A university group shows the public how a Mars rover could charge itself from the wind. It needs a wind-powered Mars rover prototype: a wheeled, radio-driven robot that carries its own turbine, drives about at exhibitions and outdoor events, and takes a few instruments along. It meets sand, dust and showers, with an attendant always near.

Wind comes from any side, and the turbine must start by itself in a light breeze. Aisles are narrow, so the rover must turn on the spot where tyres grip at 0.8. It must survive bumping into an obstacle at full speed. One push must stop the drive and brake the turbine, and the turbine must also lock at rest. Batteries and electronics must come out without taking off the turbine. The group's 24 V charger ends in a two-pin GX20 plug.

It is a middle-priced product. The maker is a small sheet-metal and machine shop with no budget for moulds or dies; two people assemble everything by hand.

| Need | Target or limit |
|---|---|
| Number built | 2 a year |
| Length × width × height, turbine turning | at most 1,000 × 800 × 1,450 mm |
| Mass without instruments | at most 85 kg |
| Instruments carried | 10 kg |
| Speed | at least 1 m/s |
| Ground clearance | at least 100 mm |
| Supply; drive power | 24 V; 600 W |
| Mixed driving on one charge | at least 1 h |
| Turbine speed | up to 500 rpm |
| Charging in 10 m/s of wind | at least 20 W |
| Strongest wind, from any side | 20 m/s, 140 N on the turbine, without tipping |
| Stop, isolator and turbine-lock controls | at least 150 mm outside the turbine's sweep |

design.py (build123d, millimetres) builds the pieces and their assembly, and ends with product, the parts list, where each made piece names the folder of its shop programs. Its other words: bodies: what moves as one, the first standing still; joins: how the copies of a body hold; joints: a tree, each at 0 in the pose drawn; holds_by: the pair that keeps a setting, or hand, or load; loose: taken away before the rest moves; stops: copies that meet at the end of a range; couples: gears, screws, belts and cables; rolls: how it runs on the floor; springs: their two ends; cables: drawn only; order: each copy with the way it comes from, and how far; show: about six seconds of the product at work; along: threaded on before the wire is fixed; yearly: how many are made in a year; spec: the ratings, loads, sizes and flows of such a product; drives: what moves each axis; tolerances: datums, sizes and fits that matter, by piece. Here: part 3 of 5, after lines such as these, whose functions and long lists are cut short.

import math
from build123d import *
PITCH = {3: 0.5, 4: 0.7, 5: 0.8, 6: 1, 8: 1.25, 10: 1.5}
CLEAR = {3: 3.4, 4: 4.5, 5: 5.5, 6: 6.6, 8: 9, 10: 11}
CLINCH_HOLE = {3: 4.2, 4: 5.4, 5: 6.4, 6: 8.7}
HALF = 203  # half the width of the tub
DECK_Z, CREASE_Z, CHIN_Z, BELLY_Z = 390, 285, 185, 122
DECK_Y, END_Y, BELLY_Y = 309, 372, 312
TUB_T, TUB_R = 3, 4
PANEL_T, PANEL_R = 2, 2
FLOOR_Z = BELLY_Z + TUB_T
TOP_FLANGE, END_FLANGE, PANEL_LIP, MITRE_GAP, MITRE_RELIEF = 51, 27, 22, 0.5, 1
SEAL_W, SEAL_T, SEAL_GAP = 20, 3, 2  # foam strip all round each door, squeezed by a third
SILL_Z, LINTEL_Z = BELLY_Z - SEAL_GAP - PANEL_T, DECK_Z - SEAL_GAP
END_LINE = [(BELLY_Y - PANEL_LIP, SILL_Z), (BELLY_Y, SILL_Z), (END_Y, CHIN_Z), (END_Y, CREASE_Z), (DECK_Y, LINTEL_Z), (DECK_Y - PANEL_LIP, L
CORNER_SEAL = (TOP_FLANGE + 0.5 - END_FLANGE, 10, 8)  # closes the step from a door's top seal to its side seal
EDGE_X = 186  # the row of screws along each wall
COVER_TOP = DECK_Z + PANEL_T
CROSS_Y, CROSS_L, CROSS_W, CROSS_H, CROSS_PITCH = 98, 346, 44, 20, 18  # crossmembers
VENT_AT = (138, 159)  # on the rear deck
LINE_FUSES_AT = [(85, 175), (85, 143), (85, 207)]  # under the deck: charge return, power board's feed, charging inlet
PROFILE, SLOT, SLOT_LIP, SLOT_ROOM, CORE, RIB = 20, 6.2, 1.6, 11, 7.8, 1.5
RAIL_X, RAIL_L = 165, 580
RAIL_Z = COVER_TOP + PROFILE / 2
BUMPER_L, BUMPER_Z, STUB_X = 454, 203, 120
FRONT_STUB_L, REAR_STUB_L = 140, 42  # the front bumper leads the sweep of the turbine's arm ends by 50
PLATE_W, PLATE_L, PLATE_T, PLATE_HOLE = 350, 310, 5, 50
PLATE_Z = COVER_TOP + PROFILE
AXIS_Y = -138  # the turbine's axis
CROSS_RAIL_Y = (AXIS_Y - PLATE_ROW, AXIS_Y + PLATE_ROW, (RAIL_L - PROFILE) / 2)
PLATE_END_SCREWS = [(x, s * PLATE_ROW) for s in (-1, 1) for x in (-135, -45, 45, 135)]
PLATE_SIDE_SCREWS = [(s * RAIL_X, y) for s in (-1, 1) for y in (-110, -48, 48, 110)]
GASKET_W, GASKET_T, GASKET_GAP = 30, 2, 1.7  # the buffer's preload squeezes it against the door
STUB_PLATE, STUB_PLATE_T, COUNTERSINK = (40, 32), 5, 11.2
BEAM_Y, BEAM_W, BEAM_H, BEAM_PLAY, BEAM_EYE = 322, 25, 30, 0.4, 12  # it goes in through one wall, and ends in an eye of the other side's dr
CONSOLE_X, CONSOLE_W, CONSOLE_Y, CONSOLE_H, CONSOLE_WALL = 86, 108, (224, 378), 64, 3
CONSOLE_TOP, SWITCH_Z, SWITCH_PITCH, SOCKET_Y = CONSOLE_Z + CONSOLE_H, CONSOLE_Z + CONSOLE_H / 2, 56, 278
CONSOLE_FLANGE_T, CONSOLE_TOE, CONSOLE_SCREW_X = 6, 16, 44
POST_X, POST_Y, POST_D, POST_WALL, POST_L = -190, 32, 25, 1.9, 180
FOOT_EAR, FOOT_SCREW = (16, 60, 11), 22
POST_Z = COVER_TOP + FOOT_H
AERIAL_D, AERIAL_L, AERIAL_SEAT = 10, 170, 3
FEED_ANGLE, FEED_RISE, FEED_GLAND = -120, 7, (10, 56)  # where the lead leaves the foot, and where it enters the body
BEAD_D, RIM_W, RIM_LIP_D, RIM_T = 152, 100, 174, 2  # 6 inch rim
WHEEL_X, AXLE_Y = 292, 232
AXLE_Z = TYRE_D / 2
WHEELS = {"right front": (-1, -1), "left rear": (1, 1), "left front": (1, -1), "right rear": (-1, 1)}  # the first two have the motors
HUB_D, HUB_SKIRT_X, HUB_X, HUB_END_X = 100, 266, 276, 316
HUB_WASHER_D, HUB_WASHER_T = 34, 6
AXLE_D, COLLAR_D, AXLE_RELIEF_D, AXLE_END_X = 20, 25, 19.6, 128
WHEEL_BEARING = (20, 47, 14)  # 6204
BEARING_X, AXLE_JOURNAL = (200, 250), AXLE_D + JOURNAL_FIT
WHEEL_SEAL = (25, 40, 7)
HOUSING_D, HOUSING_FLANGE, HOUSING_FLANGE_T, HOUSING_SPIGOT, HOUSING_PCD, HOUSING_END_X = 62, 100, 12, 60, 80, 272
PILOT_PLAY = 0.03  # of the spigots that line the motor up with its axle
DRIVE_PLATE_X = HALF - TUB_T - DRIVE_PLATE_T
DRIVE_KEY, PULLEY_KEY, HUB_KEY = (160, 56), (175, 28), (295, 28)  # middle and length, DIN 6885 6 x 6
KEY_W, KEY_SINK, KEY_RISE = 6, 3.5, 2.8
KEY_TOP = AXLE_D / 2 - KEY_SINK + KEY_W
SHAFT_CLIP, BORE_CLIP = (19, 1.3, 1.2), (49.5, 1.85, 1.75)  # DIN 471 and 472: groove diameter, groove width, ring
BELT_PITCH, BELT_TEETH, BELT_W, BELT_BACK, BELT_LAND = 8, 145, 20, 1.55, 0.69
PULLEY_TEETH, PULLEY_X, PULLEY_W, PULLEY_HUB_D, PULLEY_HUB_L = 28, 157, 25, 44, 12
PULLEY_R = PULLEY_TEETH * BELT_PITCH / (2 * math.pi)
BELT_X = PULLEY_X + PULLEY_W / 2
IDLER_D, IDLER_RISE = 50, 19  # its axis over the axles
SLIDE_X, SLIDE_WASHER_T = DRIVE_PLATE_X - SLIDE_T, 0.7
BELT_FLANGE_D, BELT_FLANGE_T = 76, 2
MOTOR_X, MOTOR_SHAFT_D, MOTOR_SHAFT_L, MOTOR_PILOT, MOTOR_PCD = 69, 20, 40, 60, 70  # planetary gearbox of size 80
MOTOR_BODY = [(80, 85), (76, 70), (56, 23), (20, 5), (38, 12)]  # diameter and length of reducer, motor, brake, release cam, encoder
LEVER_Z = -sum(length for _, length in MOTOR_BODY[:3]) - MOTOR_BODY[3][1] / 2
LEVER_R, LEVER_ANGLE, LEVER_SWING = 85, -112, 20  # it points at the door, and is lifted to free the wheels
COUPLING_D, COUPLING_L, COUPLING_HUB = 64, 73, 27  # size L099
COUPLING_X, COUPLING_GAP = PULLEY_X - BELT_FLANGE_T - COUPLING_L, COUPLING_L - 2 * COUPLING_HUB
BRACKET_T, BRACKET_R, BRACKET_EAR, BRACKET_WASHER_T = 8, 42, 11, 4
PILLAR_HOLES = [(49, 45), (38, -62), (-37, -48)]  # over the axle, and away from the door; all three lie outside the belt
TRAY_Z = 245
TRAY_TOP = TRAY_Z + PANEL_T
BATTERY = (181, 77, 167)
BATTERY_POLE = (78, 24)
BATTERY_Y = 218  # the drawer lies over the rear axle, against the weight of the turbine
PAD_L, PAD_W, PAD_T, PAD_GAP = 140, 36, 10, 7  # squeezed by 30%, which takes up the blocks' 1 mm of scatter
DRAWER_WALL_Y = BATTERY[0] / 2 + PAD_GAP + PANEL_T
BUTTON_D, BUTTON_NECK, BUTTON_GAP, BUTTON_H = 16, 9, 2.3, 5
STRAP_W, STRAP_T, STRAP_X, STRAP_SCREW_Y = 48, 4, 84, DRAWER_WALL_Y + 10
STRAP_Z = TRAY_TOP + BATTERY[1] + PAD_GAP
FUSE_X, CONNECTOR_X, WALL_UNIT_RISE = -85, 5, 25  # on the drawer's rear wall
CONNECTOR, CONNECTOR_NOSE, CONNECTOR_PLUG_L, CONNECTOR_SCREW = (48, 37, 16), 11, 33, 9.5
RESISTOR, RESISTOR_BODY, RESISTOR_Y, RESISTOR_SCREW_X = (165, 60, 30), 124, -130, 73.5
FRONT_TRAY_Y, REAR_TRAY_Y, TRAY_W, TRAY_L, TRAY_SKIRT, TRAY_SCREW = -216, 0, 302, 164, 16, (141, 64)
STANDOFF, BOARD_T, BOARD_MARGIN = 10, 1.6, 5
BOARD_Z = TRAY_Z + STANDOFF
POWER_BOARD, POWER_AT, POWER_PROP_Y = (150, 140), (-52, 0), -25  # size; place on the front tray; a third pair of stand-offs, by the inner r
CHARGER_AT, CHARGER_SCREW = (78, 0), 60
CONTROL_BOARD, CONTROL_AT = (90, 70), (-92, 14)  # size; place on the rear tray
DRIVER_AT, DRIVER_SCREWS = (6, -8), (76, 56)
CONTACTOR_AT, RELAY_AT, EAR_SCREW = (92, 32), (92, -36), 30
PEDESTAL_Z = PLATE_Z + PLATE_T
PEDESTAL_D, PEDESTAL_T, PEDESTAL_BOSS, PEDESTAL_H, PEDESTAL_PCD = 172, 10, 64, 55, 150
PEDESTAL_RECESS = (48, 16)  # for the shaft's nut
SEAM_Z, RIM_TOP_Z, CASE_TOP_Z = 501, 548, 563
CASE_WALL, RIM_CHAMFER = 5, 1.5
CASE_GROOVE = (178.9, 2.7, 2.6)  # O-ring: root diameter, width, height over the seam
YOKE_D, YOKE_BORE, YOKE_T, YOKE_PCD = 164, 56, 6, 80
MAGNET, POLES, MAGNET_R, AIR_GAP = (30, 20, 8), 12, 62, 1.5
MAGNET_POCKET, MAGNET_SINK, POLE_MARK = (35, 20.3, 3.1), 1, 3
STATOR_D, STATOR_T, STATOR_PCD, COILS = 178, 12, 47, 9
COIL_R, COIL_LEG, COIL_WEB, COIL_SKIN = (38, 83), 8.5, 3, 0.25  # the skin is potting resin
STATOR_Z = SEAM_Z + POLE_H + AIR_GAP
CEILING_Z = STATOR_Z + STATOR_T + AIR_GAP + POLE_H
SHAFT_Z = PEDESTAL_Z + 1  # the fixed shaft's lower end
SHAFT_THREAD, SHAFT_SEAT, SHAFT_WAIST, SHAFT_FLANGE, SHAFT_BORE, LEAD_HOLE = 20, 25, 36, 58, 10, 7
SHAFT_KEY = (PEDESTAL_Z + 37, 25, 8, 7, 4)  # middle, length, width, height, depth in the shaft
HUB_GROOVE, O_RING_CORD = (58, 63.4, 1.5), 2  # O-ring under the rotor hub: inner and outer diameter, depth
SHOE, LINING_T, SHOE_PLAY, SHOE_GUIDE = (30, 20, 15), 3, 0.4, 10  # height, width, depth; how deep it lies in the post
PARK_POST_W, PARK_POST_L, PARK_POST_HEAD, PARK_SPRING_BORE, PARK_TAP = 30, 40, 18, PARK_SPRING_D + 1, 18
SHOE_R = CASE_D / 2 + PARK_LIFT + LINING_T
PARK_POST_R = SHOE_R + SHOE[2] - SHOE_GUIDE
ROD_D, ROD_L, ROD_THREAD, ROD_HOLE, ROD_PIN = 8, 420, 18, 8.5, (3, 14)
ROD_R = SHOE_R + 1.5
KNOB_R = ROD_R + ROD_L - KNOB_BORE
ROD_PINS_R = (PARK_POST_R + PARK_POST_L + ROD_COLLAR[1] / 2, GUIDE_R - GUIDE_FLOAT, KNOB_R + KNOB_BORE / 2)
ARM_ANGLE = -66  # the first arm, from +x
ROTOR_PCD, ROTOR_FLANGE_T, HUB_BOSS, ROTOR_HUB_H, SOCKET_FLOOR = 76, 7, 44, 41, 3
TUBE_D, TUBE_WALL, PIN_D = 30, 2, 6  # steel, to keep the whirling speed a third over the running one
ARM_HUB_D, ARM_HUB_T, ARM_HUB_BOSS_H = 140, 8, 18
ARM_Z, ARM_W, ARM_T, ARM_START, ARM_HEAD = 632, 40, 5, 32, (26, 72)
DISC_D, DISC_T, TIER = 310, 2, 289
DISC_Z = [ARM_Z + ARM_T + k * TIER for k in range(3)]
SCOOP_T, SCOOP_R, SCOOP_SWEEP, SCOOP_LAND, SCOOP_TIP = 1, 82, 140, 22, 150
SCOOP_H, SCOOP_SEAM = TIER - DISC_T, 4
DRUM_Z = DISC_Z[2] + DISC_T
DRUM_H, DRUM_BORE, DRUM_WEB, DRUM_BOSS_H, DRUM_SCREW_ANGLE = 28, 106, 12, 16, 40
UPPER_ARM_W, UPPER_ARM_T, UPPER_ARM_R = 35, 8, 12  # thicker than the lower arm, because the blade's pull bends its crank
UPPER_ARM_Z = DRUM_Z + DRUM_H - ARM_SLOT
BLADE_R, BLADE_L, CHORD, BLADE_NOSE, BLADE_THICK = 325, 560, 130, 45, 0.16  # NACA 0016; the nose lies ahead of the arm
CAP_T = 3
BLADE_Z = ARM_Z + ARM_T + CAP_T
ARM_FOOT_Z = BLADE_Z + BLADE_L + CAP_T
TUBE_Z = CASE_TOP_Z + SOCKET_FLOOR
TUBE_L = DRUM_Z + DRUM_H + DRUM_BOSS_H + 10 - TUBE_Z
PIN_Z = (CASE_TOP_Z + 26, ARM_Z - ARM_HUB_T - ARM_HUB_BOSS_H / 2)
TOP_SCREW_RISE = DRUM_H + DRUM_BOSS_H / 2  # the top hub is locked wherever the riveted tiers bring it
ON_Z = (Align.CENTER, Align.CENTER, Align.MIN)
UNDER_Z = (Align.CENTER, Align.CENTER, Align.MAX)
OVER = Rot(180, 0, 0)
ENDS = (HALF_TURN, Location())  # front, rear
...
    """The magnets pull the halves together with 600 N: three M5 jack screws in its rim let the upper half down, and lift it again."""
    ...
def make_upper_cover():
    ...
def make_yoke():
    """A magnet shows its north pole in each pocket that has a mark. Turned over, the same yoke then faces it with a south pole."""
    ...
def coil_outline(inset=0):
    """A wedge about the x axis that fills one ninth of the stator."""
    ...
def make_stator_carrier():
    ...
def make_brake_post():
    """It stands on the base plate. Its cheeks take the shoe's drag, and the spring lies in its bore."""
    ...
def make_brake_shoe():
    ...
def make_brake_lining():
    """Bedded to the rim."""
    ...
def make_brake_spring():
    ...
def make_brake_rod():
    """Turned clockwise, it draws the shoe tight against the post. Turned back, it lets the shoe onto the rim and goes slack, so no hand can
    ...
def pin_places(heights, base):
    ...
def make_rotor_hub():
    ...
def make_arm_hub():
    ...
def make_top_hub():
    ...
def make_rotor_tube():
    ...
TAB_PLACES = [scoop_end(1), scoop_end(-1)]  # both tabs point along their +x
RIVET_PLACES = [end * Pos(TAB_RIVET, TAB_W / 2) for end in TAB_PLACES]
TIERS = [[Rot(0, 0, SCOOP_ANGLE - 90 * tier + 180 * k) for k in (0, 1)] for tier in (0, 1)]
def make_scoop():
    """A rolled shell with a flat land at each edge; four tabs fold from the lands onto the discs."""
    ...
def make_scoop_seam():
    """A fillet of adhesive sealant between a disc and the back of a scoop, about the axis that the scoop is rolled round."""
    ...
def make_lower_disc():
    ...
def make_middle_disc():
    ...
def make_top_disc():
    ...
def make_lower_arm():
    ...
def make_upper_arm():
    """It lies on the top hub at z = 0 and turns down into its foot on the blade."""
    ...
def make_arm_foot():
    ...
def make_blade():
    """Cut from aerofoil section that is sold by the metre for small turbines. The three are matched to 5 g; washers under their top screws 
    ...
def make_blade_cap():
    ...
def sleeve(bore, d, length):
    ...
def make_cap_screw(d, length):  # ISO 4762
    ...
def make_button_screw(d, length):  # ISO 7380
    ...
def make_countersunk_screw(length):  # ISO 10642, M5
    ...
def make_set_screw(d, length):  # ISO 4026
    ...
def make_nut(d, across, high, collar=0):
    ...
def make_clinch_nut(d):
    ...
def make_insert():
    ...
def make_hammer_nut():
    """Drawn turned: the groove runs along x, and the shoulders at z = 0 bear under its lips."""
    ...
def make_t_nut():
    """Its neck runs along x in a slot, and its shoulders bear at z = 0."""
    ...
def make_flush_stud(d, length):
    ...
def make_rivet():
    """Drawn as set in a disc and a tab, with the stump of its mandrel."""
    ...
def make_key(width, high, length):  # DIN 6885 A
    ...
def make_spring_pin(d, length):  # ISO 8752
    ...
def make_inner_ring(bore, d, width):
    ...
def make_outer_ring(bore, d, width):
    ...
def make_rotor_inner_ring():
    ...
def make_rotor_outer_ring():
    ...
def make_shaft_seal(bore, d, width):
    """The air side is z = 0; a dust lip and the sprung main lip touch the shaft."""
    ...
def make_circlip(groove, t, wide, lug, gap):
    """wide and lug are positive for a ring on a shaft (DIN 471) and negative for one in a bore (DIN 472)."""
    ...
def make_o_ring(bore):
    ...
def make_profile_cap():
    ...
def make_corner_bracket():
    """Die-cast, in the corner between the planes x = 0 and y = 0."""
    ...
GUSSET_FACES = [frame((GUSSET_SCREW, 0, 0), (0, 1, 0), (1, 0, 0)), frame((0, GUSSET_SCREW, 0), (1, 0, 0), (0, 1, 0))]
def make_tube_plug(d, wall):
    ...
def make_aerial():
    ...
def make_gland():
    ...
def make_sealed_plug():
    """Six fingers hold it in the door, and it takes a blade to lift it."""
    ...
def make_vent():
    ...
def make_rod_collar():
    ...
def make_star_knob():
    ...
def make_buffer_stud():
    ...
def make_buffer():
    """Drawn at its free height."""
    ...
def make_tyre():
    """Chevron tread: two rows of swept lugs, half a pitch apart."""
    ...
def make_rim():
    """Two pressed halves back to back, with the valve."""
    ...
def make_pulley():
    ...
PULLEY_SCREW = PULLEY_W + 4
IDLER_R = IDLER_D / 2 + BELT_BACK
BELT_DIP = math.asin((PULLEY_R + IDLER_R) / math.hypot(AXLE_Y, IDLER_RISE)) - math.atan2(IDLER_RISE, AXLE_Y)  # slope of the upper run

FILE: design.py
BELT_LEGS = (AXLE_Y, PULLEY_R * (math.pi + BELT_DIP), math.sqrt(AXLE_Y**2 + IDLER_RISE**2 - (PULLEY_R + IDLER_R) ** 2), IDLER_R * BELT_DIP)


def on_belt(s, h):
    """The point s along the pitch line from the middle of the lower run and h toward the back; x is up."""
    side, s = math.copysign(1, s), abs(s)
    if s <= BELT_LEGS[0]:
        return -PULLEY_R - h, side * s
    if s <= sum(BELT_LEGS[:3]):
        turn, run = min(s - BELT_LEGS[0], BELT_LEGS[1]) / PULLEY_R, max(s - sum(BELT_LEGS[:2]), 0)
        return -(PULLEY_R + h) * math.cos(turn) + run * math.sin(turn), side * (AXLE_Y + (PULLEY_R + h) * math.sin(turn) + run * math.cos(turn))
    turn = (sum(BELT_LEGS) - s) / IDLER_R
    return IDLER_RISE - (IDLER_R - h) * math.cos(turn), side * (IDLER_R - h) * math.sin(turn)


def make_belt():
    tooth = [(-2.7, 0), (-1.2, 3.2), (1.2, 3.2), (2.7, 0)]
    inside = [on_belt(k * BELT_PITCH + u, -BELT_LAND - depth) for k in range(-(BELT_TEETH // 2), BELT_TEETH // 2 + 1) for u, depth in tooth]
    low, top, dip, middle = [sum(BELT_LEGS[:k]) for k in (1, 2, 3, 4)]
    with BuildPart() as belt:
        with BuildSketch():
            with BuildLine():
                Line(on_belt(-low, BELT_BACK), on_belt(low, BELT_BACK))
                for side in (-1, 1):
                    ThreePointArc(*[on_belt(side * s, BELT_BACK) for s in (low, (low + top) / 2, top)])
                    Line(on_belt(side * top, BELT_BACK), on_belt(side * dip, BELT_BACK))
                ThreePointArc(*[on_belt(s, BELT_BACK) for s in (-dip, middle, dip)])
            make_face()
            Polygon(*inside, align=None, mode=Mode.SUBTRACT)
        extrude(amount=BELT_W / 2, both=True)
    return belt.part


IDLER_SLEEVE = SLIDE_X - PULLEY_X + 1


def make_idler_sleeve():
    with BuildPart() as part:
        revolve(half_section([(8.4, -1), (18, -1), (18, IDLER_SLEEVE - 1), (8.4, IDLER_SLEEVE - 1)]), Axis.Z)
    return part.part


def make_idler_roller():
    with BuildPart() as roller:
        revolve(half_section(broken([(18.1, 1), (34, 1), (34, 0), (IDLER_D, 0), (IDLER_D, PULLEY_W), (34, PULLEY_W), (34, PULLEY_W - 1), (18.1, PULLEY_W - 1)], 0.4)), Axis.Z)
    return roller.part


MOTOR_PLUGS = {"motor": (50, -120), "brake": (36, -166), "encoder": (27, -189)}  # top of each socket: over the axis, behind the face


def make_gearmotor():
    with BuildPart() as unit:
        Cylinder(MOTOR_PILOT / 2 - PILOT_PLAY / 2, 3, align=ON_Z)
        z = 0
        for d, length in MOTOR_BODY:
            revolve(half_section(broken([(0, z - length), (d, z - length), (d, z), (0, z)], 0.5)), Axis.Z)
            z -= length
        for (top, z), wide in zip(MOTOR_PLUGS.values(), (22, 12, 12)):
            with Locations((0, 0, z)):
                Box(top, wide, min(wide, 16) - 2, align=(Align.MIN, Align.CENTER, Align.CENTER))
        Hole(MOTOR_SHAFT_D / 2 + 0.03, 25)
        with Locations(*MOTOR_HOLES):
            Hole(3, 12)
    return unit.part


def make_gearmotor_shaft():
    with BuildPart() as shaft:
        revolve(half_section(broken([(0, -25), (MOTOR_SHAFT_D, -25), (MOTOR_SHAFT_D, MOTOR_SHAFT_L), (0, MOTOR_SHAFT_L)])), Axis.Z)
        with BuildSketch(Plane.YZ):  # its key
            with Locations((0, MOTOR_SHAFT_L - 15)):
                SlotOverall(28, KEY_W, rotation=90)
        extrude(amount=KEY_TOP)
    return shaft.part


def make_release_lever():
    """A cam ring behind the brake, with an arm along x."""
    d, room = MOTOR_BODY[3]
    with BuildPart() as lever:
        with BuildSketch():
            Circle(d)
            Rectangle(LEVER_R, 10, align=(Align.MIN, Align.CENTER))
            Circle(d / 2 + 0.1, mode=Mode.SUBTRACT)
        extrude(amount=room / 2 - 0.2, both=True)
        with Locations((LEVER_R, 0)):
            Cylinder(7, 16)
    return lever.part


def sectors(count, start, angle, bore):
    with BuildSketch() as jaws:
        with PolarLocations(0, count, start_angle=start):
            Polygon((0, 0), polar(COUPLING_D, -angle / 2), polar(COUPLING_D, angle / 2), align=None)
        Circle(COUPLING_D / 2, mode=Mode.INTERSECT)
        Circle(bore / 2, mode=Mode.SUBTRACT)
    return jaws.sketch


def make_coupling_hub():
    with BuildPart() as hub:
        add(sleeve(AXLE_D, COUPLING_D, COUPLING_HUB))
        extrude(keyway(AXLE_D, KEY_W, KEY_RISE), COUPLING_HUB, mode=Mode.SUBTRACT)
        with BuildSketch(Plane.XY.offset(COUPLING_HUB)):
            add(sectors(3, 30, 30, 33))
        extrude(amount=COUPLING_GAP - 1)
        with Locations(frame((0, 0, COUPLING_HUB / 2), (1, 0, 0))):
            Cylinder(2.5, COUPLING_D, align=ON_Z, mode=Mode.SUBTRACT)
    return hub.part


def make_coupling_spider():
    with BuildPart() as spider:
        with BuildSketch():
            add(sectors(6, 0, 30, 27))
            Circle(16)
            Circle(13.5, mode=Mode.SUBTRACT)
        extrude(amount=COUPLING_GAP)
    return spider.part


def make_battery():
    with BuildPart() as battery:
        with BuildSketch():
            RectangleRounded(BATTERY[0], BATTERY[1], 4)
        extrude(amount=BATTERY[2])
        with Locations(*[(s * BATTERY_POLE[0], BATTERY_POLE[1], BATTERY[2]) for s in (-1, 1)]):  # sunk terminals
            Box(26, 30, 12, align=UNDER_Z, mode=Mode.SUBTRACT)
            Cylinder(6, 12, align=UNDER_Z)
    return battery.part


def make_dump_resistor():
    with BuildPart() as resistor:
        Box(*RESISTOR[:2], 2, align=ON_Z)
        Box(RESISTOR_BODY, *RESISTOR[1:], align=ON_Z)
        with Locations((0, 0, RESISTOR[2])), GridLocations(0, 7, 1, 7):
            Box(RESISTOR[0], 3.5, 5, align=UNDER_Z, mode=Mode.SUBTRACT)
        with Locations((-RESISTOR_SCREW_X, 0), (RESISTOR_SCREW_X, 0)):
            Hole(CLEAR[5] / 2, 3)
    return resistor.part


def make_charge_controller():
    with BuildPart() as unit:
        Box(64, 2 * CHARGER_SCREW + 14, 2, align=ON_Z)
        Box(64, 100, 36, align=ON_Z)
        with Locations((0, 0, 36)), GridLocations(7, 0, 8, 1):
            Box(4, 100, 6, align=UNDER_Z, mode=Mode.SUBTRACT)
        with Locations((-32, -12, 0)):  # terminal block
            Box(12, 40, 18, align=(Align.MAX, Align.CENTER, Align.MIN))
        with Locations((0, -CHARGER_SCREW), (0, CHARGER_SCREW)):
            Hole(CLEAR[4] / 2, 3)
    return unit.part


DRIVER_TERMINALS = {"rear motor": (-22, -27), "minus": (-7, -27), "plus": (7, -27), "front motor": (22, -27), "signal": (-20, 27)}


def make_motor_driver():
    with BuildPart() as unit:
        Box(DRIVER_SCREWS[0] + 12, DRIVER_SCREWS[1] + 12, 2, align=ON_Z)
        Box(DRIVER_SCREWS[0] + 12, 40, 24, align=ON_Z)
        with Locations((0, 0, 24)), GridLocations(7, 0, 12, 1):
            Box(4, 40, 10, align=UNDER_Z, mode=Mode.SUBTRACT)
        with Locations(*DRIVER_TERMINALS.values()):
            Box(13, 12, 16, align=ON_Z)
        with Locations(*corners_of(*DRIVER_SCREWS)):
            Hole(CLEAR[4] / 2, 3)
    return unit.part


STUD_X, STUD_H = 13, 10
CONTACTOR_BOX, FUSE_BOX, RELAY_BOX, RECEIVER_BOX = (42, 46), (26, 20), (34, 30), (34, 20)  # width and height


def eared_box(wide, high):
    """A moulded box on two ears."""
    with BuildPart() as unit:
        with BuildSketch():
            SlotOverall(2 * EAR_SCREW + 14, 14)
        extrude(amount=2)
        with BuildSketch():
            RectangleRounded(46, wide, 5)
        extrude(amount=high)
        with Locations(*ears((0, 0))):
            Hole(CLEAR[4] / 2, 3)
    return unit.part


def studded_unit(wide, high):
    with BuildPart() as unit:
        add(eared_box(wide, high))
        with Locations((-STUD_X, 0, high), (STUD_X, 0, high)):
            Cylinder(6, STUD_H / 2, align=ON_Z)
            Cylinder(3, STUD_H, align=ON_Z)
    return unit.part


def make_contactor():
    return studded_unit(*CONTACTOR_BOX)


def make_fuse_holder():
    return studded_unit(*FUSE_BOX)


def make_brake_relay():
    with BuildPart() as relay:
        add(eared_box(*RELAY_BOX))
        with Locations((0, 0, RELAY_BOX[1])), GridLocations(STUD_X, 0, 3, 1):  # rows of push-on terminals: phases in, phases out, coil
            Box(8, 24, STUD_H, align=ON_Z)
    return relay.part


def make_stop_receiver():
    return eared_box(*RECEIVER_BOX)


def make_battery_socket():
    length, wide, high = CONNECTOR
    with BuildPart() as socket:
        Box(*CONNECTOR, align=ON_Z)
        with Locations((length / 2, 0, high / 2)):
            Box(2 * CONNECTOR_NOSE, wide - 5, high - 5, mode=Mode.SUBTRACT)
        with Locations((-CONNECTOR_SCREW, 0), (CONNECTOR_SCREW, 0)):
            Hole(CLEAR[4] / 2, high + 1)
    return socket.part

def make_battery_plug():
    """Drawn home in its socket."""
    length, wide, high = CONNECTOR
    with BuildPart() as body:
        with Locations((length / 2, 0, high / 2)):
            Box(CONNECTOR_PLUG_L, wide, high - 1, align=(Align.MIN, Align.CENTER, Align.CENTER))
            Box(2 * CONNECTOR_NOSE, wide - 5, high - 5)
    return body.part


def make_stop_body():
    with BuildPart() as body:
        revolve(half_section([(0, -13), (22, -13), (22, 0), (29.5, 0), (29.5, 10), (27.5, 11), (18.3, 11), (18.3, 5), (0, 5)]), Axis.Z)
    return body.part


def make_stop_head():
    with BuildPart() as head:
        with Locations((0, 0, 20)):
            Cylinder(20, 19, align=ON_Z)
        fillet(head.edges().group_by(Axis.Z)[-1], 9.5)
        with Locations((0, 0, 10)):
            Cylinder(9, 10, align=ON_Z)
    return head.part


def make_stop_contacts():
    with BuildPart() as contacts:
        with Locations((0, 0, -13)):
            Box(29.5, 29.5, 6, align=UNDER_Z)
        with Locations((-5, 0, -19), (5, 0, -19)):
            Box(9.7, 38, 28, align=UNDER_Z)
    return contacts.part


def make_isolator_body():
    """It goes through the panel from behind; its two studs point into the body."""
    with BuildPart() as body:
        revolve(half_section([(0, -32), (42, -32), (42, -PANEL_T), (22, -PANEL_T), (22, 12), (12.1, 12), (12.1, 2), (0, 2)]), Axis.Z)
        with Locations((-STUD_X, 0, -32), (STUD_X, 0, -32)):
            Cylinder(4, 12, align=UNDER_Z)
    return body.part


def make_isolator_key():
    with BuildPart() as key:
        with Locations((0, 0, 2)):
            Cylinder(6, 14, align=ON_Z)
        with BuildSketch(Plane.XY.offset(15)):
            SlotOverall(42, 13)
        extrude(amount=16)
        fillet(key.edges().group_by(Axis.Z)[-1], 2)
    return key.part


SOCKET_H, SOCKET_TAIL = 13, 13.5


def make_charge_socket():  # GX20
    with BuildPart() as socket:
        revolve(half_section([(0, -8.5), (19, -8.5), (19, -2.5), (24, -2.5), (24, 0), (20, 0), (20, SOCKET_H), (17, SOCKET_H), (17, 1), (0, 1)]), Axis.Z)
        with Locations((0, 0, -SOCKET_TAIL)), PolarLocations(5.5, 2):
            Cylinder(1.25, SOCKET_TAIL + 10, align=ON_Z)
    return socket.part


def make_socket_cap():
    with BuildPart() as cap:
        revolve(half_section([(20, -7), (24, -7), (24, 2), (0, 2), (0, 0), (20, 0)]), Axis.Z)
    return cap.part


def make_loom_clip():
    with BuildPart() as clip:
        Box(30, 24, 2, align=ON_Z)
        with BuildSketch(Plane.XZ):
            with Locations((0, 12)):
                RectangleRounded(30, 22, 5)
                RectangleRounded(26, 18, 3, mode=Mode.SUBTRACT)
        extrude(amount=4, both=True)
    return clip.part


def make_magnet():
    with BuildPart() as magnet:
        Box(*MAGNET, align=ON_Z)
    return magnet.part


def make_coil():
    with BuildPart() as coil:
        with BuildSketch():
            add(coil_outline(0.1))
            add(coil_outline(COIL_LEG), mode=Mode.SUBTRACT)
        extrude(amount=STATOR_T - 2 * COIL_SKIN)
    return coil.part


# ---------------------------------------------------------------- Places
def on(places, points, z=0):
    """Each point, at height z, in each of the places."""
    return [place * Pos(x, y, z) for place in places for x, y in points]


def radial(z, r):
    """On the +x side of a shaft along z: z points outward, x runs along the shaft."""
    return frame((r, 0, z), (1, 0, 0), (0, 0, 1))


WORLD = [Location()]
TURBINE = Pos(0, AXIS_Y)
ROTOR = TURBINE * Rot(0, 0, ARM_ANGLE)
ARMS = [ROTOR * Rot(0, 0, 120 * k) for k in range(3)]
BLADES = [arm * Pos(BLADE_R, 0) for arm in ARMS]
YOKES = [ROTOR * up(SEAM_Z), ROTOR * up(CEILING_Z) * OVER]
FRONT_TRAY, REAR_TRAY, DRAWER = Pos(0, FRONT_TRAY_Y), Pos(0, REAR_TRAY_Y), Pos(0, BATTERY_Y, TRAY_Z)
FUSE, PLUG = DRAWER * drawer_wall(FUSE_X), DRAWER * drawer_wall(CONNECTOR_X)
RUNNER_WALL = [end * up(TRAY_Z) * place for end in ENDS for place in RUNNER_PLACES]
MITRES = [[end * WALL_CORNERS[j] for end in ENDS for j in (k, -1 - k)] for k in range(len(WALL_END))]
PANEL_PLACES = [end * hole for end in ENDS for hole in PANEL_HOLES]
SPACER_PLACES = [end * place for end in ENDS for place in [hole * up(-PANEL_T) * OVER for hole in PANEL_HOLES] + on(WORLD, NOSE_HOLES, LINTEL_Z)]
STUBS = [end * rear_face(s * STUB_X, BUMPER_Z) * up(-PANEL_T - GASKET_GAP) for end in ENDS for s in (-1, 1)]  # their inner ends
BUFFERS = [end * frame((s * STUB_X, BEAM_Y + BEAM_W / 2, BUMPER_Z), (0, 1, 0)) for end in ENDS for s in (-1, 1)]
BEAM_CAPS = [turn * BEAM_END for turn in ENDS[::-1]]
STUB_ENDS = [stub * up(length) for stub, length in zip(STUBS, (FRONT_STUB_L, FRONT_STUB_L, REAR_STUB_L, REAR_STUB_L))]  # their outer ends
BARS = [end * rear_face(0, BUMPER_Z) * up(length - PANEL_T - GASKET_GAP + PROFILE / 2) for end, length in zip(ENDS, (FRONT_STUB_L, REAR_STUB_L))]
GUSSETS = [stub_end * frame((-PROFILE / 2, 0, 0), (0, -1, 0), (-1, 0, 0)) for stub_end in STUB_ENDS]
GUSSET_PLACES = [gusset * face for gusset in GUSSETS for face in GUSSET_FACES]
RAILS = [Location((s * RAIL_X, 0, RAIL_Z), s * 90) for s in (1, -1)]
PLATE_PLACES = on([TURBINE], PLATE_END_SCREWS, PLATE_Z) + [place * Rot(0, 0, 90) for place in on([TURBINE], PLATE_SIDE_SCREWS, PLATE_Z)]
FOOT_PLACES = on(WORLD, FOOT_HOLES, COVER_TOP + FOOT_EAR[2])
UNIT_PLACES = on([FRONT_TRAY], CHARGER_HOLES, TRAY_TOP) + on([REAR_TRAY], REAR_UNIT_HOLES, TRAY_TOP) + [DRAWER * ear for ear in FUSE_EARS]
CONNECTOR_PLACES = [DRAWER * ear for ear in CONNECTOR_EARS]
BOARDS = [FRONT_TRAY * Pos(*POWER_AT), REAR_TRAY * Pos(*CONTROL_AT)]
BOARD_PLACES = on(BOARDS[:1], POWER_HOLES) + on(BOARDS[1:], CONTROL_HOLES)
GLANDS = [TURBINE * up(DECK_Z) * OVER, Pos(*FEED_GLAND, COVER_TOP)]  # the one under the pedestal is tightened from inside the body
STOP, ISOLATOR = on([SWITCH_PLATE], [(SWITCH_PITCH / 2, 0), (-SWITCH_PITCH / 2, 0)], PANEL_T)
CONSOLE_PLACES = [place * up(CONSOLE_FLANGE_T) for place in on(WORLD, TOE_HOLES, COVER_TOP) + HEEL_PLACES]
VENT = Pos(*VENT_AT, COVER_TOP)
LINE_FUSES = [place * OVER for place in on(WORLD, LINE_FUSES_AT, DECK_Z)]
BATTERIES = [DRAWER * frame((0, 0, PANEL_T + BATTERY[1] / 2), (s, 0, 0), (0, s, 0)) for s in (-1, 1)]  # base to base, terminals outward and uppermost
STRAPS = [Pos(s * STRAP_X, BATTERY_Y, STRAP_Z) for s in (-1, 1)]
PADS = [DRAWER * frame((0, s * (DRAWER_WALL_Y - PANEL_T), PANEL_T + BATTERY[1] - PAD_W / 2), (0, -s, 0), (1, 0, 0)) for s in (-1, 1)] + [strap * OVER * Rot(0, 0, 90) for strap in STRAPS]
LOOM_Z, LOOM_Y = 335, 60  # clips on both walls
SCOOPS = [ROTOR * turn * up(DISC_Z[tier] + DISC_T) for tier in (0, 1) for turn in TIERS[tier]]
SCOOP_AXIS = Location((TAB_PLACES[0] * Pos(SCOOP_R, SCOOP_LAND)).position, -90)
SEAMS = [scoop * SCOOP_AXIS * end for scoop in SCOOPS for end in (Location(), up(SCOOP_H) * OVER)]
RIVETS = [scoop * tab * head for head in (up(-DISC_T) * OVER, up(SCOOP_H + DISC_T)) for scoop in SCOOPS for tab in RIVET_PLACES]

if __name__ == "__main__":
    clinch4, clinch5, clinch6, hammer_nut, t_nut = make_clinch_nut(4), make_clinch_nut(5), make_clinch_nut(6), make_hammer_nut(), make_t_nut()
    button3x6, button4x8, button4x10, button4x20 = [make_button_screw(*size) for size in ((3, 6), (4, 8), (4, 10), (4, 20))]
    button5x8, button5x10, button5x12, button5x20, button5x45 = [make_button_screw(5, length) for length in (8, 10, 12, 20, 45)]
    button6x16, button6x20, button6x25, button8x20 = [make_button_screw(*size) for size in ((6, 16), (6, 20), (6, 25), (8, 20))]
    cap4x12, cap4x20, cap5x16, cap5x25, cap6x20, cap6x35 = [make_cap_screw(*size) for size in ((4, 12), (4, 20), (5, 16), (5, 25), (6, 20), (6, 35))]
    cap8x16, cap8x20, cap8x40, cap10x30 = [make_cap_screw(*size) for size in ((8, 16), (8, 20), (8, 40), (10, 30))]
    end_panel, side_seal, sill_seal, top_seal, sealed_plug = make_end_panel(), make_side_seal(), make_sill_seal(), make_top_seal(), make_sealed_plug()
    corner_seal, fillers = make_corner_seal(), [make_mitre_filler(turn) for turn in WALL_TURNS[:len(WALL_END)]]
    crossmember, cross_rail, bumper_bar, profile_cap, corner_bracket = make_crossmember(), make_cross_rail(), make_bumper_bar(), make_profile_cap(), make_corner_bracket()
    front_stub, rear_stub = make_front_stub(), make_rear_stub()
    housing, axle, idle_axle, spacer, hub, rim, tyre, pulley = make_axle_housing(), make_axle(), make_idle_axle(), make_bearing_spacer(), make_wheel_hub(), make_rim(), make_tyre(), make_pulley()
    wheel_inner, wheel_outer, wheel_seal = make_inner_ring(*WHEEL_BEARING), make_outer_ring(*WHEEL_BEARING), make_shaft_seal(*WHEEL_SEAL)
    shaft_clip, bore_clip = make_circlip(SHAFT_CLIP[0], SHAFT_CLIP[2], 2.2, 4, 3.6), make_circlip(BORE_CLIP[0], BORE_CLIP[2], -3.8, -6.4, 7.3)
    drive_key, pulley_key, hub_key = [make_key(KEY_W, KEY_W, length) for _, length in (DRIVE_KEY, PULLEY_KEY, HUB_KEY)]
    drive_plate, slide, belt, belt_flange, idler_sleeve, idler_roller = make_drive_plate(), make_idler_slide(), make_belt(), make_belt_flange(), make_idler_sleeve(), make_idler_roller()
    bracket, pillar, gearmotor, motor_shaft, lever = make_motor_bracket(), make_motor_pillar(), make_gearmotor(), make_gearmotor_shaft(), make_release_lever()
    coupling_hub, spider, set5x10 = make_coupling_hub(), make_coupling_spider(), make_set_screw(5, 10)
    runner, drawer_button, strap, battery_pad, fuse_holder, flush_stud = make_runner(), make_drawer_button(), make_battery_strap(), make_battery_pad(), make_fuse_holder(), make_flush_stud(4, 10)
    slide_washer, plain_washer, bracket_washer = sleeve(6.4, 10, SLIDE_WASHER_T), sleeve(5.3, 10, 1), sleeve(8.4, 21, BRACKET_WASHER_T)
    battery, standoff, gland, loom_clip = make_battery(), sleeve(3, CLINCH_HOLE[3], STANDOFF), make_gland(), make_loom_clip()
    lock_nut4, lock_nut5, lock_nut10, gland_nut = make_nut(4, 7, 3.2, 1.8), make_nut(5, 8, 4.7, 1.5), make_nut(10, 16, 8.4, 3), make_nut(16, 19, 2.8)
    hub_washer, door_spacer, insert, rod_pin, scoop_seam = make_hub_washer(), make_door_spacer(), make_insert(), make_spring_pin(*ROD_PIN), make_scoop_seam()
    beam, beam_cap, buffer, buffer_stud, stub_plate, stub_gasket, sunk5x16 = make_bumper_beam(), make_beam_cap(), make_buffer(), make_buffer_stud(), make_stub_plate(), make_stub_gasket(), make_countersunk_screw(16)
    rotor_inner, rotor_outer, yoke, magnet, coil = make_rotor_inner_ring(), make_rotor_outer_ring(), make_yoke(), make_magnet(), make_coil()
    scoop, rivet, spring_pin, lower_arm, upper_arm, arm_foot, blade, blade_cap = make_scoop(), make_rivet(), make_spring_pin(PIN_D, 40), make_lower_arm(), make_upper_arm(), make_arm_foot(), make_blade(), make_blade_cap()
    rotor_bearings = [TURBINE * up(LOWER_RING_Z), TURBINE * up(UPPER_RING_Z)]

    assembly = Compound(children=[
        Location() * make_tub(),  # Tub-1
        *[p * fillers[0] for p in MITRES[0]],  # Sill filler
        *[p * fillers[1] for p in MITRES[1]],  # Chin filler
        *[p * fillers[2] for p in MITRES[2]],  # Crease filler
        *[p * fillers[3] for p in MITRES[3]],  # Deck filler
        ENDS[0] * end_panel,  # Front panel-1
        ENDS[1] * end_panel,  # Rear panel-1
        *[p * side_seal for p in on(ENDS, [(-EDGE_X, 0), (EDGE_X, 0)])],  # Side seal
        *[p * sill_seal for p in on(ENDS, [(0, END_LINE[0][0])], SILL_Z + PANEL_T)],  # Sill seal
        *[p * top_seal for p in on(ENDS, [(0, END_LINE[5][0])], LINTEL_Z)],  # Top seal
        *[p * corner_seal for p in on(ENDS, [(s * (HALF - END_FLANGE - CORNER_SEAL[0] / 2), DECK_Y + 2.5 - CORNER_SEAL[1] / 2) for s in (-1, 1)], DECK_Z)],  # Corner seal
        *[p * door_spacer for p in SPACER_PLACES],  # Door spacer
        *[end * RELEASE * sealed_plug for end in ENDS],  # Release plug
        Location() * make_top_cover(),  # Top cover-1
        *[Pos(0, s * CROSS_Y, DECK_Z - TUB_T) * crossmember for s in (-1, 1)],  # Crossmember
        *[p * up(-PANEL_T - SEAL_GAP - TUB_T) * OVER * clinch5 for p in PANEL_PLACES],  # Panel nut
        *[p * button5x12 for p in PANEL_PLACES],  # Panel screw with thread lock
        *[p * OVER * clinch5 for p in on(WORLD, DECK_HOLES, DECK_Z - TUB_T)],  # Deck nut
        *[p * button5x10 for p in on(WORLD, COVER_HOLES, COVER_TOP)],  # Cover screw
        *[p * OVER * clinch4 for p in on(ENDS, NOSE_HOLES, LINTEL_Z - PANEL_T)],  # Nose nut
        *[p * button4x10 for p in on(ENDS, NOSE_HOLES, COVER_TOP)],  # Nose screw with thread lock
        *[p * OVER * clinch4 for p in on(WORLD, CROSS_HOLES, DECK_Z - TUB_T - PANEL_T)],  # Crossmember nut
        *[p * button4x8 for p in on(WORLD, CROSS_HOLES, DECK_Z)],  # Crossmember screw with thread lock
        RAILS[0] * make_left_rail(),  # Left rail-1
        RAILS[1] * make_right_rail(),  # Right rail-1
        *[Pos(0, y, RAIL_Z) * cross_rail for y in CROSS_RAIL_Y],  # Cross rail
        *[frame((s * (RAIL_X + CORE / 2), y, RAIL_Z), (s, 0, 0)) * cap5x25 for s in (1, -1) for y in CROSS_RAIL_Y],  # Frame screw with thread lock
        *[p * cap5x25 for p in on(WORLD, RAIL_HOLES, RAIL_Z + CORE / 2)],  # Rail screw with thread lock
        *[rail * frame((s * RAIL_L / 2, 0, 0), (s, 0, 0), (0, 0, 1)) * profile_cap for rail in RAILS for s in (-1, 1)],  # Rail cap
        *[p * up(FRONT_STUB_L / 2) * Rot(0, 90, 0) * front_stub for p in STUBS[:2]],  # Front stub
        *[p * up(REAR_STUB_L / 2) * Rot(0, 90, 0) * rear_stub for p in STUBS[2:]],  # Rear stub
        *[p * bumper_bar for p in BARS],  # Bumper bar
        *[p * up((PROFILE + CORE) / 2) * cap5x25 for p in STUB_ENDS],  # Bumper screw
        *[p * stub_gasket for p in STUBS],  # Stub gasket
        *[p * OVER * stub_plate for p in STUBS],  # Stub plate
        *[p * up(-STUB_PLATE_T) * OVER * sunk5x16 for p in STUBS],  # Stub screw with thread lock
        *[p * buffer for p in BUFFERS],  # Buffer
        *[p * buffer_stud for p in BUFFERS],  # Buffer stud
        *[turn * Pos(0, -BEAM_Y, BUMPER_Z) * beam for turn in ENDS[::-1]],  # Bumper beam
        *[p * beam_cap for p in BEAM_CAPS],  # Beam cap
        *[p * OVER * clinch5 for p in on(BEAM_CAPS, BEAM_CAP_HOLES[1:], -TUB_T)],  # Beam nut
        *[p * button5x12 for p in on(BEAM_CAPS, BEAM_CAP_HOLES, PANEL_T)],  # Beam screw with thread lock
        *[bar * frame((s * BUMPER_L / 2, 0, 0), (s, 0, 0), (0, 0, 1)) * profile_cap for bar in BARS for s in (-1, 1)],  # Bumper cap
        *[p * corner_bracket for p in GUSSETS],  # Corner bracket
        *[p * up(-SLOT_LIP) * hammer_nut for p in GUSSET_PLACES],  # Corner nut
        *[p * up(3) * button5x8 for p in GUSSET_PLACES],  # Corner screw with thread lock
        Pos(POST_X, POST_Y, COVER_TOP) * make_post_foot(),  # Post foot-1
        Pos(POST_X, POST_Y, POST_Z) * make_post(),  # Post-1
        Pos(POST_X, POST_Y, POST_Z + POST_L) * make_tube_plug(POST_D, POST_WALL),  # Post cap-1
        Pos(POST_X, POST_Y, COVER_TOP + AERIAL_SEAT) * make_aerial(),  # Aerial-1
        *[p * plain_washer for p in FOOT_PLACES],  # Foot washer
        *[p * up(1) * button5x20 for p in FOOT_PLACES],  # Foot screw
        *[p * gland for p in GLANDS],  # Gland
        *[p * up(-PANEL_T) * OVER * gland_nut for p in GLANDS],  # Gland nut

        *[p * up(DRIVE_PLATE_X) * drive_plate for p in SIDES],  # Drive plate
        *[p * housing for p in AXLES],  # Axle housing
        *[p * OVER * cap8x20 for p in on(AXLES, HOUSING_HOLES, DRIVE_PLATE_X)],  # Housing screw with thread lock
        *[p * up(x) * wheel_outer for p in AXLES for x in BEARING_X],  # Wheel bearing outer ring
        *[p * up(x) * wheel_inner for p in AXLES for x in BEARING_X],  # Wheel bearing inner ring
        *[p * up(BEARING_X[0] + WHEEL_BEARING[2]) * spacer for p in AXLES],  # Bearing spacer
        *[p * up(BEARING_X[0] - BORE_CLIP[2]) * bore_clip for p in AXLES],  # Bore circlip
        *[p * up(BEARING_X[0] - SHAFT_CLIP[2]) * shaft_clip for p in AXLES],  # Axle circlip
        *[p * up(HOUSING_END_X) * OVER * wheel_seal for p in AXLES],  # Axle seal
        *[p * axle for p in DRIVEN],  # Axle
        *[p * idle_axle for p in IDLE],  # Idle axle
        *[p * radial(DRIVE_KEY[0], AXLE_D / 2 - KEY_SINK) * drive_key for p in DRIVEN],  # Drive key
        *[p * radial(PULLEY_KEY[0], AXLE_D / 2 - KEY_SINK) * pulley_key for p in IDLE],  # Pulley key
        *[p * radial(HUB_KEY[0], AXLE_D / 2 - KEY_SINK) * hub_key for p in AXLES],  # Hub key
        *[p * up(PULLEY_X) * pulley for p in AXLES],  # Pulley
        *[p * radial(PULLEY_X + PULLEY_SCREW, KEY_TOP + 10) * set5x10 for p in AXLES],  # Pulley set screw with thread lock
        *[p * hub for p in AXLES],  # Wheel hub
        *[p * up(HUB_END_X) * hub_washer for p in AXLES],  # Hub washer
        *[p * up(HUB_END_X + HUB_WASHER_T) * cap8x20 for p in AXLES],  # Hub screw with thread lock
        *[p * up(WHEEL_X) * rim for p in AXLES],  # Rim
        *[frame((sx * WHEEL_X, sy * AXLE_Y, AXLE_Z), (-1, 0, 0), (0, 0, 1)) * tyre for sx, sy in WHEELS.values()],  # Tyre
        *[p * cap8x16 for p in on(AXLES, WHEEL_HOLES, WHEEL_X + RIM_T)],  # Wheel screw with thread lock
        *[p * up(BELT_X) * belt for p in SIDES],  # Belt
        *[p * up(PULLEY_X - BELT_FLANGE_T) * belt_flange for p in DRIVEN],  # Belt flange
        *[p * up(SLIDE_X) * slide for p in SIDES],  # Idler slide
        *[p * t_nut for p in on(SIDES, SLIDE_HOLES, SLIDE_X)],  # Slide nut
        *[p * slide_washer for p in on(SIDES, SLIDE_HOLES, HALF)],  # Slide washer
        *[p * button6x25 for p in on(SIDES, SLIDE_HOLES, HALF + SLIDE_WASHER_T)],  # Slide screw
        *[p * OVER * button5x45 for p in on(WORLD, JACK_HOLES, BELLY_Z)],  # Jack screw with thread lock
        *[p * Pos(IDLER_RISE, 0, PULLEY_X) * idler_sleeve for p in SIDES],  # Idler sleeve
        *[p * Pos(IDLER_RISE, 0, PULLEY_X) * idler_roller for p in SIDES],  # Idler roller
        *[p * Pos(IDLER_RISE, 0, PULLEY_X - 1) * OVER * cap8x40 for p in SIDES],  # Idler screw with thread lock
        *[p * up(MOTOR_X) * bracket for p in DRIVEN],  # Motor bracket
        *[p * pillar for p in on(DRIVEN, PILLAR_HOLES, MOTOR_X + BRACKET_T)],  # Motor pillar
        *[p * OVER * bracket_washer for p in on(DRIVEN, PILLAR_HOLES, MOTOR_X)],  # Bracket washer
        *[p * OVER * button8x20 for p in on(DRIVEN, PILLAR_HOLES, MOTOR_X - BRACKET_WASHER_T)],  # Bracket screw with thread lock
        *[p * button8x20 for p in on(DRIVEN, PILLAR_HOLES, HALF)],  # Pillar screw with thread lock
        *[p * up(MOTOR_X) * gearmotor for p in DRIVEN],  # Gearmotor
        *[p * up(MOTOR_X) * motor_shaft for p in DRIVEN],  # Gearmotor shaft
        *[p * Location((0, 0, MOTOR_X + LEVER_Z), LEVER_ANGLE) * lever for p in DRIVEN],  # Brake release lever
        *[p * button6x16 for p in on(DRIVEN, MOTOR_HOLES, MOTOR_X + BRACKET_T)],  # Motor screw with thread lock
        *[p * up(COUPLING_X) * coupling_hub for p in DRIVEN],  # Coupling motor hub
        *[p * up(COUPLING_X + COUPLING_HUB) * spider for p in DRIVEN],  # Coupling spider
        *[p * up(COUPLING_X + COUPLING_L) * OVER * coupling_hub for p in DRIVEN],  # Coupling axle hub
        *[p * radial(COUPLING_X + z, KEY_TOP + 10) * set5x10 for p in DRIVEN for z in (COUPLING_HUB / 2, COUPLING_L - COUPLING_HUB / 2)],  # Coupling set screw with thread lock

        *[end * up(TRAY_Z) * runner for end in ENDS],  # Runner
        *[p * up(-TUB_T - PANEL_T) * OVER * clinch5 for p in RUNNER_WALL],  # Runner nut
        *[p * button5x10 for p in RUNNER_WALL],  # Runner screw with thread lock
        *[p * OVER * clinch5 for p in on(WORLD, SHELF_HOLES, TRAY_Z - PANEL_T)],  # Shelf nut
        *[p * drawer_button for p in on(WORLD, BUTTON_HOLES, TRAY_Z)],  # Drawer button
        *[p * button5x10 for p in on(WORLD, BUTTON_HOLES, TRAY_Z + BUTTON_H)],  # Button screw with thread lock
        DRAWER * make_battery_tray(),  # Battery tray-1
        *[p * button5x8 for p in on(WORLD, DRAWER_HOLES, TRAY_TOP)],  # Drawer screw with thread lock
        *[p * battery for p in BATTERIES],  # Battery
        *[p * battery_pad for p in PADS],  # Battery pad
        *[p * strap for p in STRAPS],  # Battery strap
        *[p * OVER * clinch5 for p in on([Pos(0, BATTERY_Y)], STRAP_SCREWS, STRAP_Z - PANEL_T)],  # Strap nut
        *[p * button5x10 for p in on([Pos(0, BATTERY_Y)], STRAP_SCREWS, STRAP_Z + STRAP_T)],  # Strap screw
        FUSE * fuse_holder,  # Main fuse-1
        PLUG * make_battery_socket(),  # Battery socket-1
        PLUG * make_battery_plug(),  # Battery plug-1
        *[p * up(CONNECTOR[2]) * button4x20 for p in CONNECTOR_PLACES],  # Socket screw with nylon patch
        Pos(0, RESISTOR_Y, FLOOR_Z) * make_dump_resistor(),  # Dump resistor-1
        *[p * OVER * button5x12 for p in on(WORLD, RESISTOR_HOLES, BELLY_Z)],  # Resistor screw
        *[p * lock_nut5 for p in on(WORLD, RESISTOR_HOLES, FLOOR_Z + 2)],  # Resistor nut
        *[p * button5x8 for p in on(WORLD, TRAY_HOLES, TRAY_TOP)],  # Tray screw with thread lock
        FRONT_TRAY * up(TRAY_Z) * make_front_tray(),  # Front tray-1
        REAR_TRAY * up(TRAY_Z) * make_rear_tray(),  # Rear tray-1
        *[p * up(TRAY_Z) * standoff for p in BOARD_PLACES],  # Board standoff
        BOARDS[0] * up(BOARD_Z) * make_power_board(),  # Power board-1
        BOARDS[1] * up(BOARD_Z) * make_control_board(),  # Control board-1
        *[p * up(BOARD_Z + BOARD_T) * button3x6 for p in BOARD_PLACES],  # Board screw
        FRONT_TRAY * Pos(*CHARGER_AT, TRAY_TOP) * make_charge_controller(),  # Charge controller-1
        REAR_TRAY * Pos(*DRIVER_AT, TRAY_TOP) * make_motor_driver(),  # Motor driver-1

        REAR_TRAY * Pos(*CONTACTOR_AT, TRAY_TOP) * make_contactor(),  # Contactor-1
        REAR_TRAY * Pos(*RELAY_AT, TRAY_TOP) * make_brake_relay(),  # Turbine brake relay-1
        *[p * up(-PANEL_T) * OVER * clinch4 for p in UNIT_PLACES + CONNECTOR_PLACES],  # Unit nut
        *[p * up(2) * button4x8 for p in UNIT_PLACES],  # Unit screw with thread lock
        *[p * fuse_holder for p in LINE_FUSES],  # Line fuse
        *[p * OVER * flush_stud for p in on(WORLD, STUD_HOLES, COVER_TOP)],  # Holder stud
        *[p * OVER * lock_nut4 for p in on(WORLD, STUD_HOLES, DECK_Z - 2)],  # Holder nut
        *[frame((sx * (HALF - TUB_T), sy * LOOM_Y, LOOM_Z), (-sx, 0, 0), (0, 0, 1)) * loom_clip for sx in (-1, 1) for sy in (-1, 1)],  # Loom clip
        Location() * make_console(),  # Console-1
        *[p * insert for p in INSERT_PLACES],  # Console insert
        *[p * OVER * clinch5 for p in on(WORLD, TOE_HOLES, DECK_Z)],  # Toe nut
        *[p * up(-SLOT_LIP) * hammer_nut for p in HEEL_PLACES],  # Heel nut
        *[p * plain_washer for p in CONSOLE_PLACES],  # Console washer
        *[p * up(1) * button5x12 for p in CONSOLE_PLACES],  # Console screw with nylon patch
        RECEIVER * make_stop_receiver(),  # Radio stop receiver-1
        SWITCH_PLATE * make_switch_plate(),  # Switch plate-1
        *[p * up(PANEL_T) * button4x8 for p in INSERT_PLACES],  # Insert screw with nylon patch
        STOP * make_stop_body(),  # Emergency stop body-1
        STOP * make_stop_head(),  # Emergency stop button-1
        STOP * up(-PANEL_T - 6) * sleeve(22, 29, 6),  # Emergency stop nut-1
        STOP * make_stop_contacts(),  # Emergency stop contacts-1
        ISOLATOR * make_isolator_body(),  # Isolator body-1
        ISOLATOR * make_isolator_key(),  # Isolator key-1
        ISOLATOR * make_nut(22, 27, 5),  # Isolator nut-1
        SOCKET * up(-CONSOLE_WALL) * make_charge_socket(),  # Charge socket-1
        SOCKET * make_nut(20, 23, 2),  # Charge socket nut-1
        SOCKET * up(SOCKET_H - CONSOLE_WALL) * make_socket_cap(),  # Charge socket cap-1
        VENT * make_vent(),  # Vent-1
        VENT * up(-PANEL_T) * OVER * make_nut(12, 18, 6),  # Vent nut-1

        TURBINE * up(PLATE_Z) * make_base_plate(),  # Base plate-1
        *[p * up(-SLOT_LIP) * hammer_nut for p in PLATE_PLACES],  # Plate nut
        *[p * up(PLATE_T) * button5x10 for p in PLATE_PLACES],  # Plate screw with thread lock
        TURBINE * up(PEDESTAL_Z) * make_pedestal(),  # Pedestal-1
        *[p * cap10x30 for p in on([TURBINE], PEDESTAL_HOLES, PEDESTAL_Z + PEDESTAL_T)],  # Pedestal screw
        *[p * OVER * lock_nut10 for p in on([TURBINE], PEDESTAL_HOLES, PLATE_Z)],  # Pedestal nut
        PARK * up(PARK_POST_R) * make_brake_post(),  # Brake post-1
        *[p * OVER * cap6x20 for p in on([TURBINE], PARK_HOLES, PLATE_Z)],  # Brake post screw with thread lock
        PARK * up(SHOE_R) * make_brake_shoe(),  # Brake shoe-1
        PARK * up(SHOE_R) * make_brake_lining(),  # Brake lining-1
        PARK * up(SHOE_R + SHOE[2]) * make_brake_spring(),  # Brake spring-1
        PARK * up(ROD_R) * make_brake_rod(),  # Brake rod-1
        PARK * up(PARK_POST_R + PARK_POST_L) * make_rod_collar(),  # Rod collar-1
        PARK * up(KNOB_R) * make_star_knob(),  # Brake knob-1
        *[PARK * p * rod_pin for p in pin_places(ROD_PINS_R, 0)],  # Rod pin
        TURBINE * up(SEAT_TOP_Z) * make_thrust_collar(),  # Thrust collar-1
        TURBINE * up(SHAFT_Z) * make_generator_shaft(),  # Generator shaft-1
        TURBINE * radial(SHAFT_KEY[0], SHAFT_SEAT / 2 - SHAFT_KEY[4]) * make_key(SHAFT_KEY[2], SHAFT_KEY[3], SHAFT_KEY[1]),  # Shaft key-1
        TURBINE * up(PEDESTAL_Z + PEDESTAL_RECESS[1]) * OVER * sleeve(21, 37, 3),  # Shaft washer-1
        TURBINE * up(PEDESTAL_Z + PEDESTAL_RECESS[1] - 3) * OVER * make_nut(SHAFT_THREAD, 30, 10),  # Shaft nut with thread lock-1
        TURBINE * up(STATOR_Z) * make_stator_carrier(),  # Stator carrier-1
        *[TURBINE * Location((0, 0, STATOR_Z + COIL_SKIN), 360 * k / COILS) * coil for k in range(COILS)],  # Stator coil
        *[p * cap4x20 for p in on([TURBINE], STATOR_HOLES, STATOR_Z + STATOR_T)],  # Stator screw with thread lock
        *[p * rotor_inner for p in rotor_bearings],  # Generator bearing inner ring
        *[p * rotor_outer for p in rotor_bearings],  # Generator bearing outer ring
        ROTOR * up(SEAM_Z) * make_lower_cover(),  # Generator lower cover-1
        ROTOR * up(SEAM_Z) * make_upper_cover(),  # Generator upper cover-1
        ROTOR * up(SEAM_Z + CASE_GROOVE[2] + CASE_GROOVE[1] / 2) * make_o_ring(CASE_GROOVE[0]),  # Generator O-ring-1
        *[p * OVER * cap5x16 for p in on([ROTOR], CASE_HOLES, SEAM_Z - CASE_WALL)],  # Rim screw with thread lock
        *[p * yoke for p in YOKES],  # Magnet yoke
        *[p * cap4x12 for p in on(YOKES, YOKE_HOLES, YOKE_T)],  # Yoke screw with thread lock
        *[p * Rot(0, 0, 360 * (k + 0.5) / POLES) * Pos(MAGNET_R, 0, YOKE_T - MAGNET_SINK) * magnet for p in YOKES for k in range(POLES)],  # Magnet

        ROTOR * up(CASE_TOP_Z - HUB_GROOVE[2] + O_RING_CORD / 2) * make_o_ring(HUB_GROOVE[0]),  # Hub O-ring-1
        ROTOR * up(CASE_TOP_Z) * make_rotor_hub(),  # Rotor hub-1
        *[p * cap8x16 for p in on([ROTOR], ROTOR_HOLES, CASE_TOP_Z + ROTOR_FLANGE_T)],  # Rotor screw with thread lock
        ROTOR * up(TUBE_Z) * make_rotor_tube(),  # Rotor tube-1
        ROTOR * up(TUBE_Z + TUBE_L) * make_tube_plug(TUBE_D, TUBE_WALL),  # Rotor tube cap-1
        ROTOR * up(ARM_Z) * make_arm_hub(),  # Arm hub-1
        ROTOR * up(DRUM_Z) * make_top_hub(),  # Top hub-1
        *[ROTOR * p * spring_pin for p in pin_places(PIN_Z, 0)],  # Hub pin
        ROTOR * radial(DRUM_Z + TOP_SCREW_RISE, TUBE_D / 2 + 8) * make_set_screw(6, 8),  # Hub set screw with thread lock-1
        ROTOR * up(DISC_Z[0]) * make_lower_disc(),  # Lower disc-1
        ROTOR * up(DISC_Z[1]) * make_middle_disc(),  # Middle disc-1
        ROTOR * up(DISC_Z[2]) * make_top_disc(),  # Top disc-1
        *[p * scoop for p in SCOOPS],  # Scoop
        *[p * scoop_seam for p in SEAMS],  # Scoop seam
        *[p * rivet for p in RIVETS],  # Scoop rivet
        *[p * clinch6 for p in on([ROTOR], ARM_HOLES, DISC_Z[0] + DISC_T) + [q * OVER for q in on([ROTOR], DRUM_HOLES, DISC_Z[2])]],  # Disc nut
        *[p * cap6x35 for p in on([ROTOR], DRUM_HOLES, DRUM_Z + DRUM_H)],  # Disc screw with thread lock
        *[p * up(ARM_Z) * lower_arm for p in ARMS],  # Lower arm
        *[p * up(UPPER_ARM_Z) * upper_arm for p in ARMS],  # Upper arm
        *[p * up(ARM_FOOT_Z) * arm_foot for p in BLADES],  # Arm foot
        *[p * OVER * button6x20 for p in on([ROTOR], ARM_HOLES, ARM_Z - ARM_HUB_T)],  # Lower arm screw with thread lock
        *[p * button6x20 for p in on([ROTOR], ARM_HOLES, UPPER_ARM_Z + UPPER_ARM_T)],  # Upper arm screw with thread lock
        *[p * up(BLADE_Z) * blade for p in BLADES],  # Blade
        *[p * up(z) * blade_cap for z in (BLADE_Z - CAP_T, BLADE_Z + BLADE_L) for p in BLADES],  # Blade cap
        *[p * button6x20 for p in [q * OVER for q in on(BLADES, PORTS, ARM_Z)] + on(BLADES, PORTS, ARM_FOOT_Z + ARM_T)],  # Blade screw with thread lock
    ])


# ---------------------------------------------------------------- The product
def made(name, material, finish, **more):
    return {name: {"folder": name.lower().replace(" ", "_"), "material": material, "finish": finish, **more}}


def standard(what, *names, finish="stainless steel"):
    return {name: {"bought": what, "finish": finish} for name in names}


def bought(name, what, material, finish, grams, **more):
    return {name: {"bought": what, "material": material, "finish": finish, "grams": grams, **more}}


def thread(d, start, end, male=False, pitch=None):
    return {"male": male, "d": d, "pitch": pitch or PITCH[d], "from": list(start), "to": list(end)}


def each(name, count, first=1):
    return [f"{name}-{k}" for k in range(first, first + count)]


def share(name, k, count):
    """The copies that belong to the k-th of several like units."""
    return each(name, count, (k - 1) * count + 1)


def put(names, way, travel=60, **more):
    return {"put": [names] if isinstance(names, str) else names, "from": list(way), "travel": travel, **more}


def put_by(names, *path):
    return {"put": [names] if isinstance(names, str) else names, "path": [list(move) for move in path]}


def into_tub(names, side, *last):
    """Down between the top flanges, then out to one wall."""
    return put_by(names, *[[round(c, 3) for c in move] for move in last], (-math.copysign(70, side), 0, 0), (0, 0, 300))


def put_along(name, places, travel=30, only=None):
    """Each copy comes in along its place's z; those that share a direction share a step."""
    ways = {}
    for k, place in enumerate(places, 1):
        if not only or f"{name}-{k}" in only:
            ways.setdefault(tuple(round(v, 4) + 0 for v in place.z_axis.direction), []).append(f"{name}-{k}")
    return [put(names, way, travel) for way, names in ways.items()]


def group(name, *steps):
    return {"group": name, "steps": list(steps)}


def cable(d, finish, *corners):
    """A lead along straight legs, with bends of a little over three diameters."""
    points = [Vector(p) for p in corners]
    ways = [(b - a).normalized() for a, b in zip(points, points[1:])]
    through = [(points[0], ways[0])]
    for p, u, v in zip(points[1:], ways, ways[1:]):
        back = 3.3 * d * math.tan(math.radians(u.get_angle(v)) / 2)
        through += [(p - u * back, u), (p + v * back, v)]
    through.append((points[-1], ways[-1]))
    return {"d": d, "finish": finish, "through": [["frame", [round(c, 2) for c in p], [round(c, 4) for c in way]] for p, way in through]}


def plug(unit, point, z):
    return tuple((unit * Pos(*point, z)).position)


def rise(point, z):
    return [point, (point[0], point[1], z)]


def drop(point, z):
    return rise(point, z)[::-1]
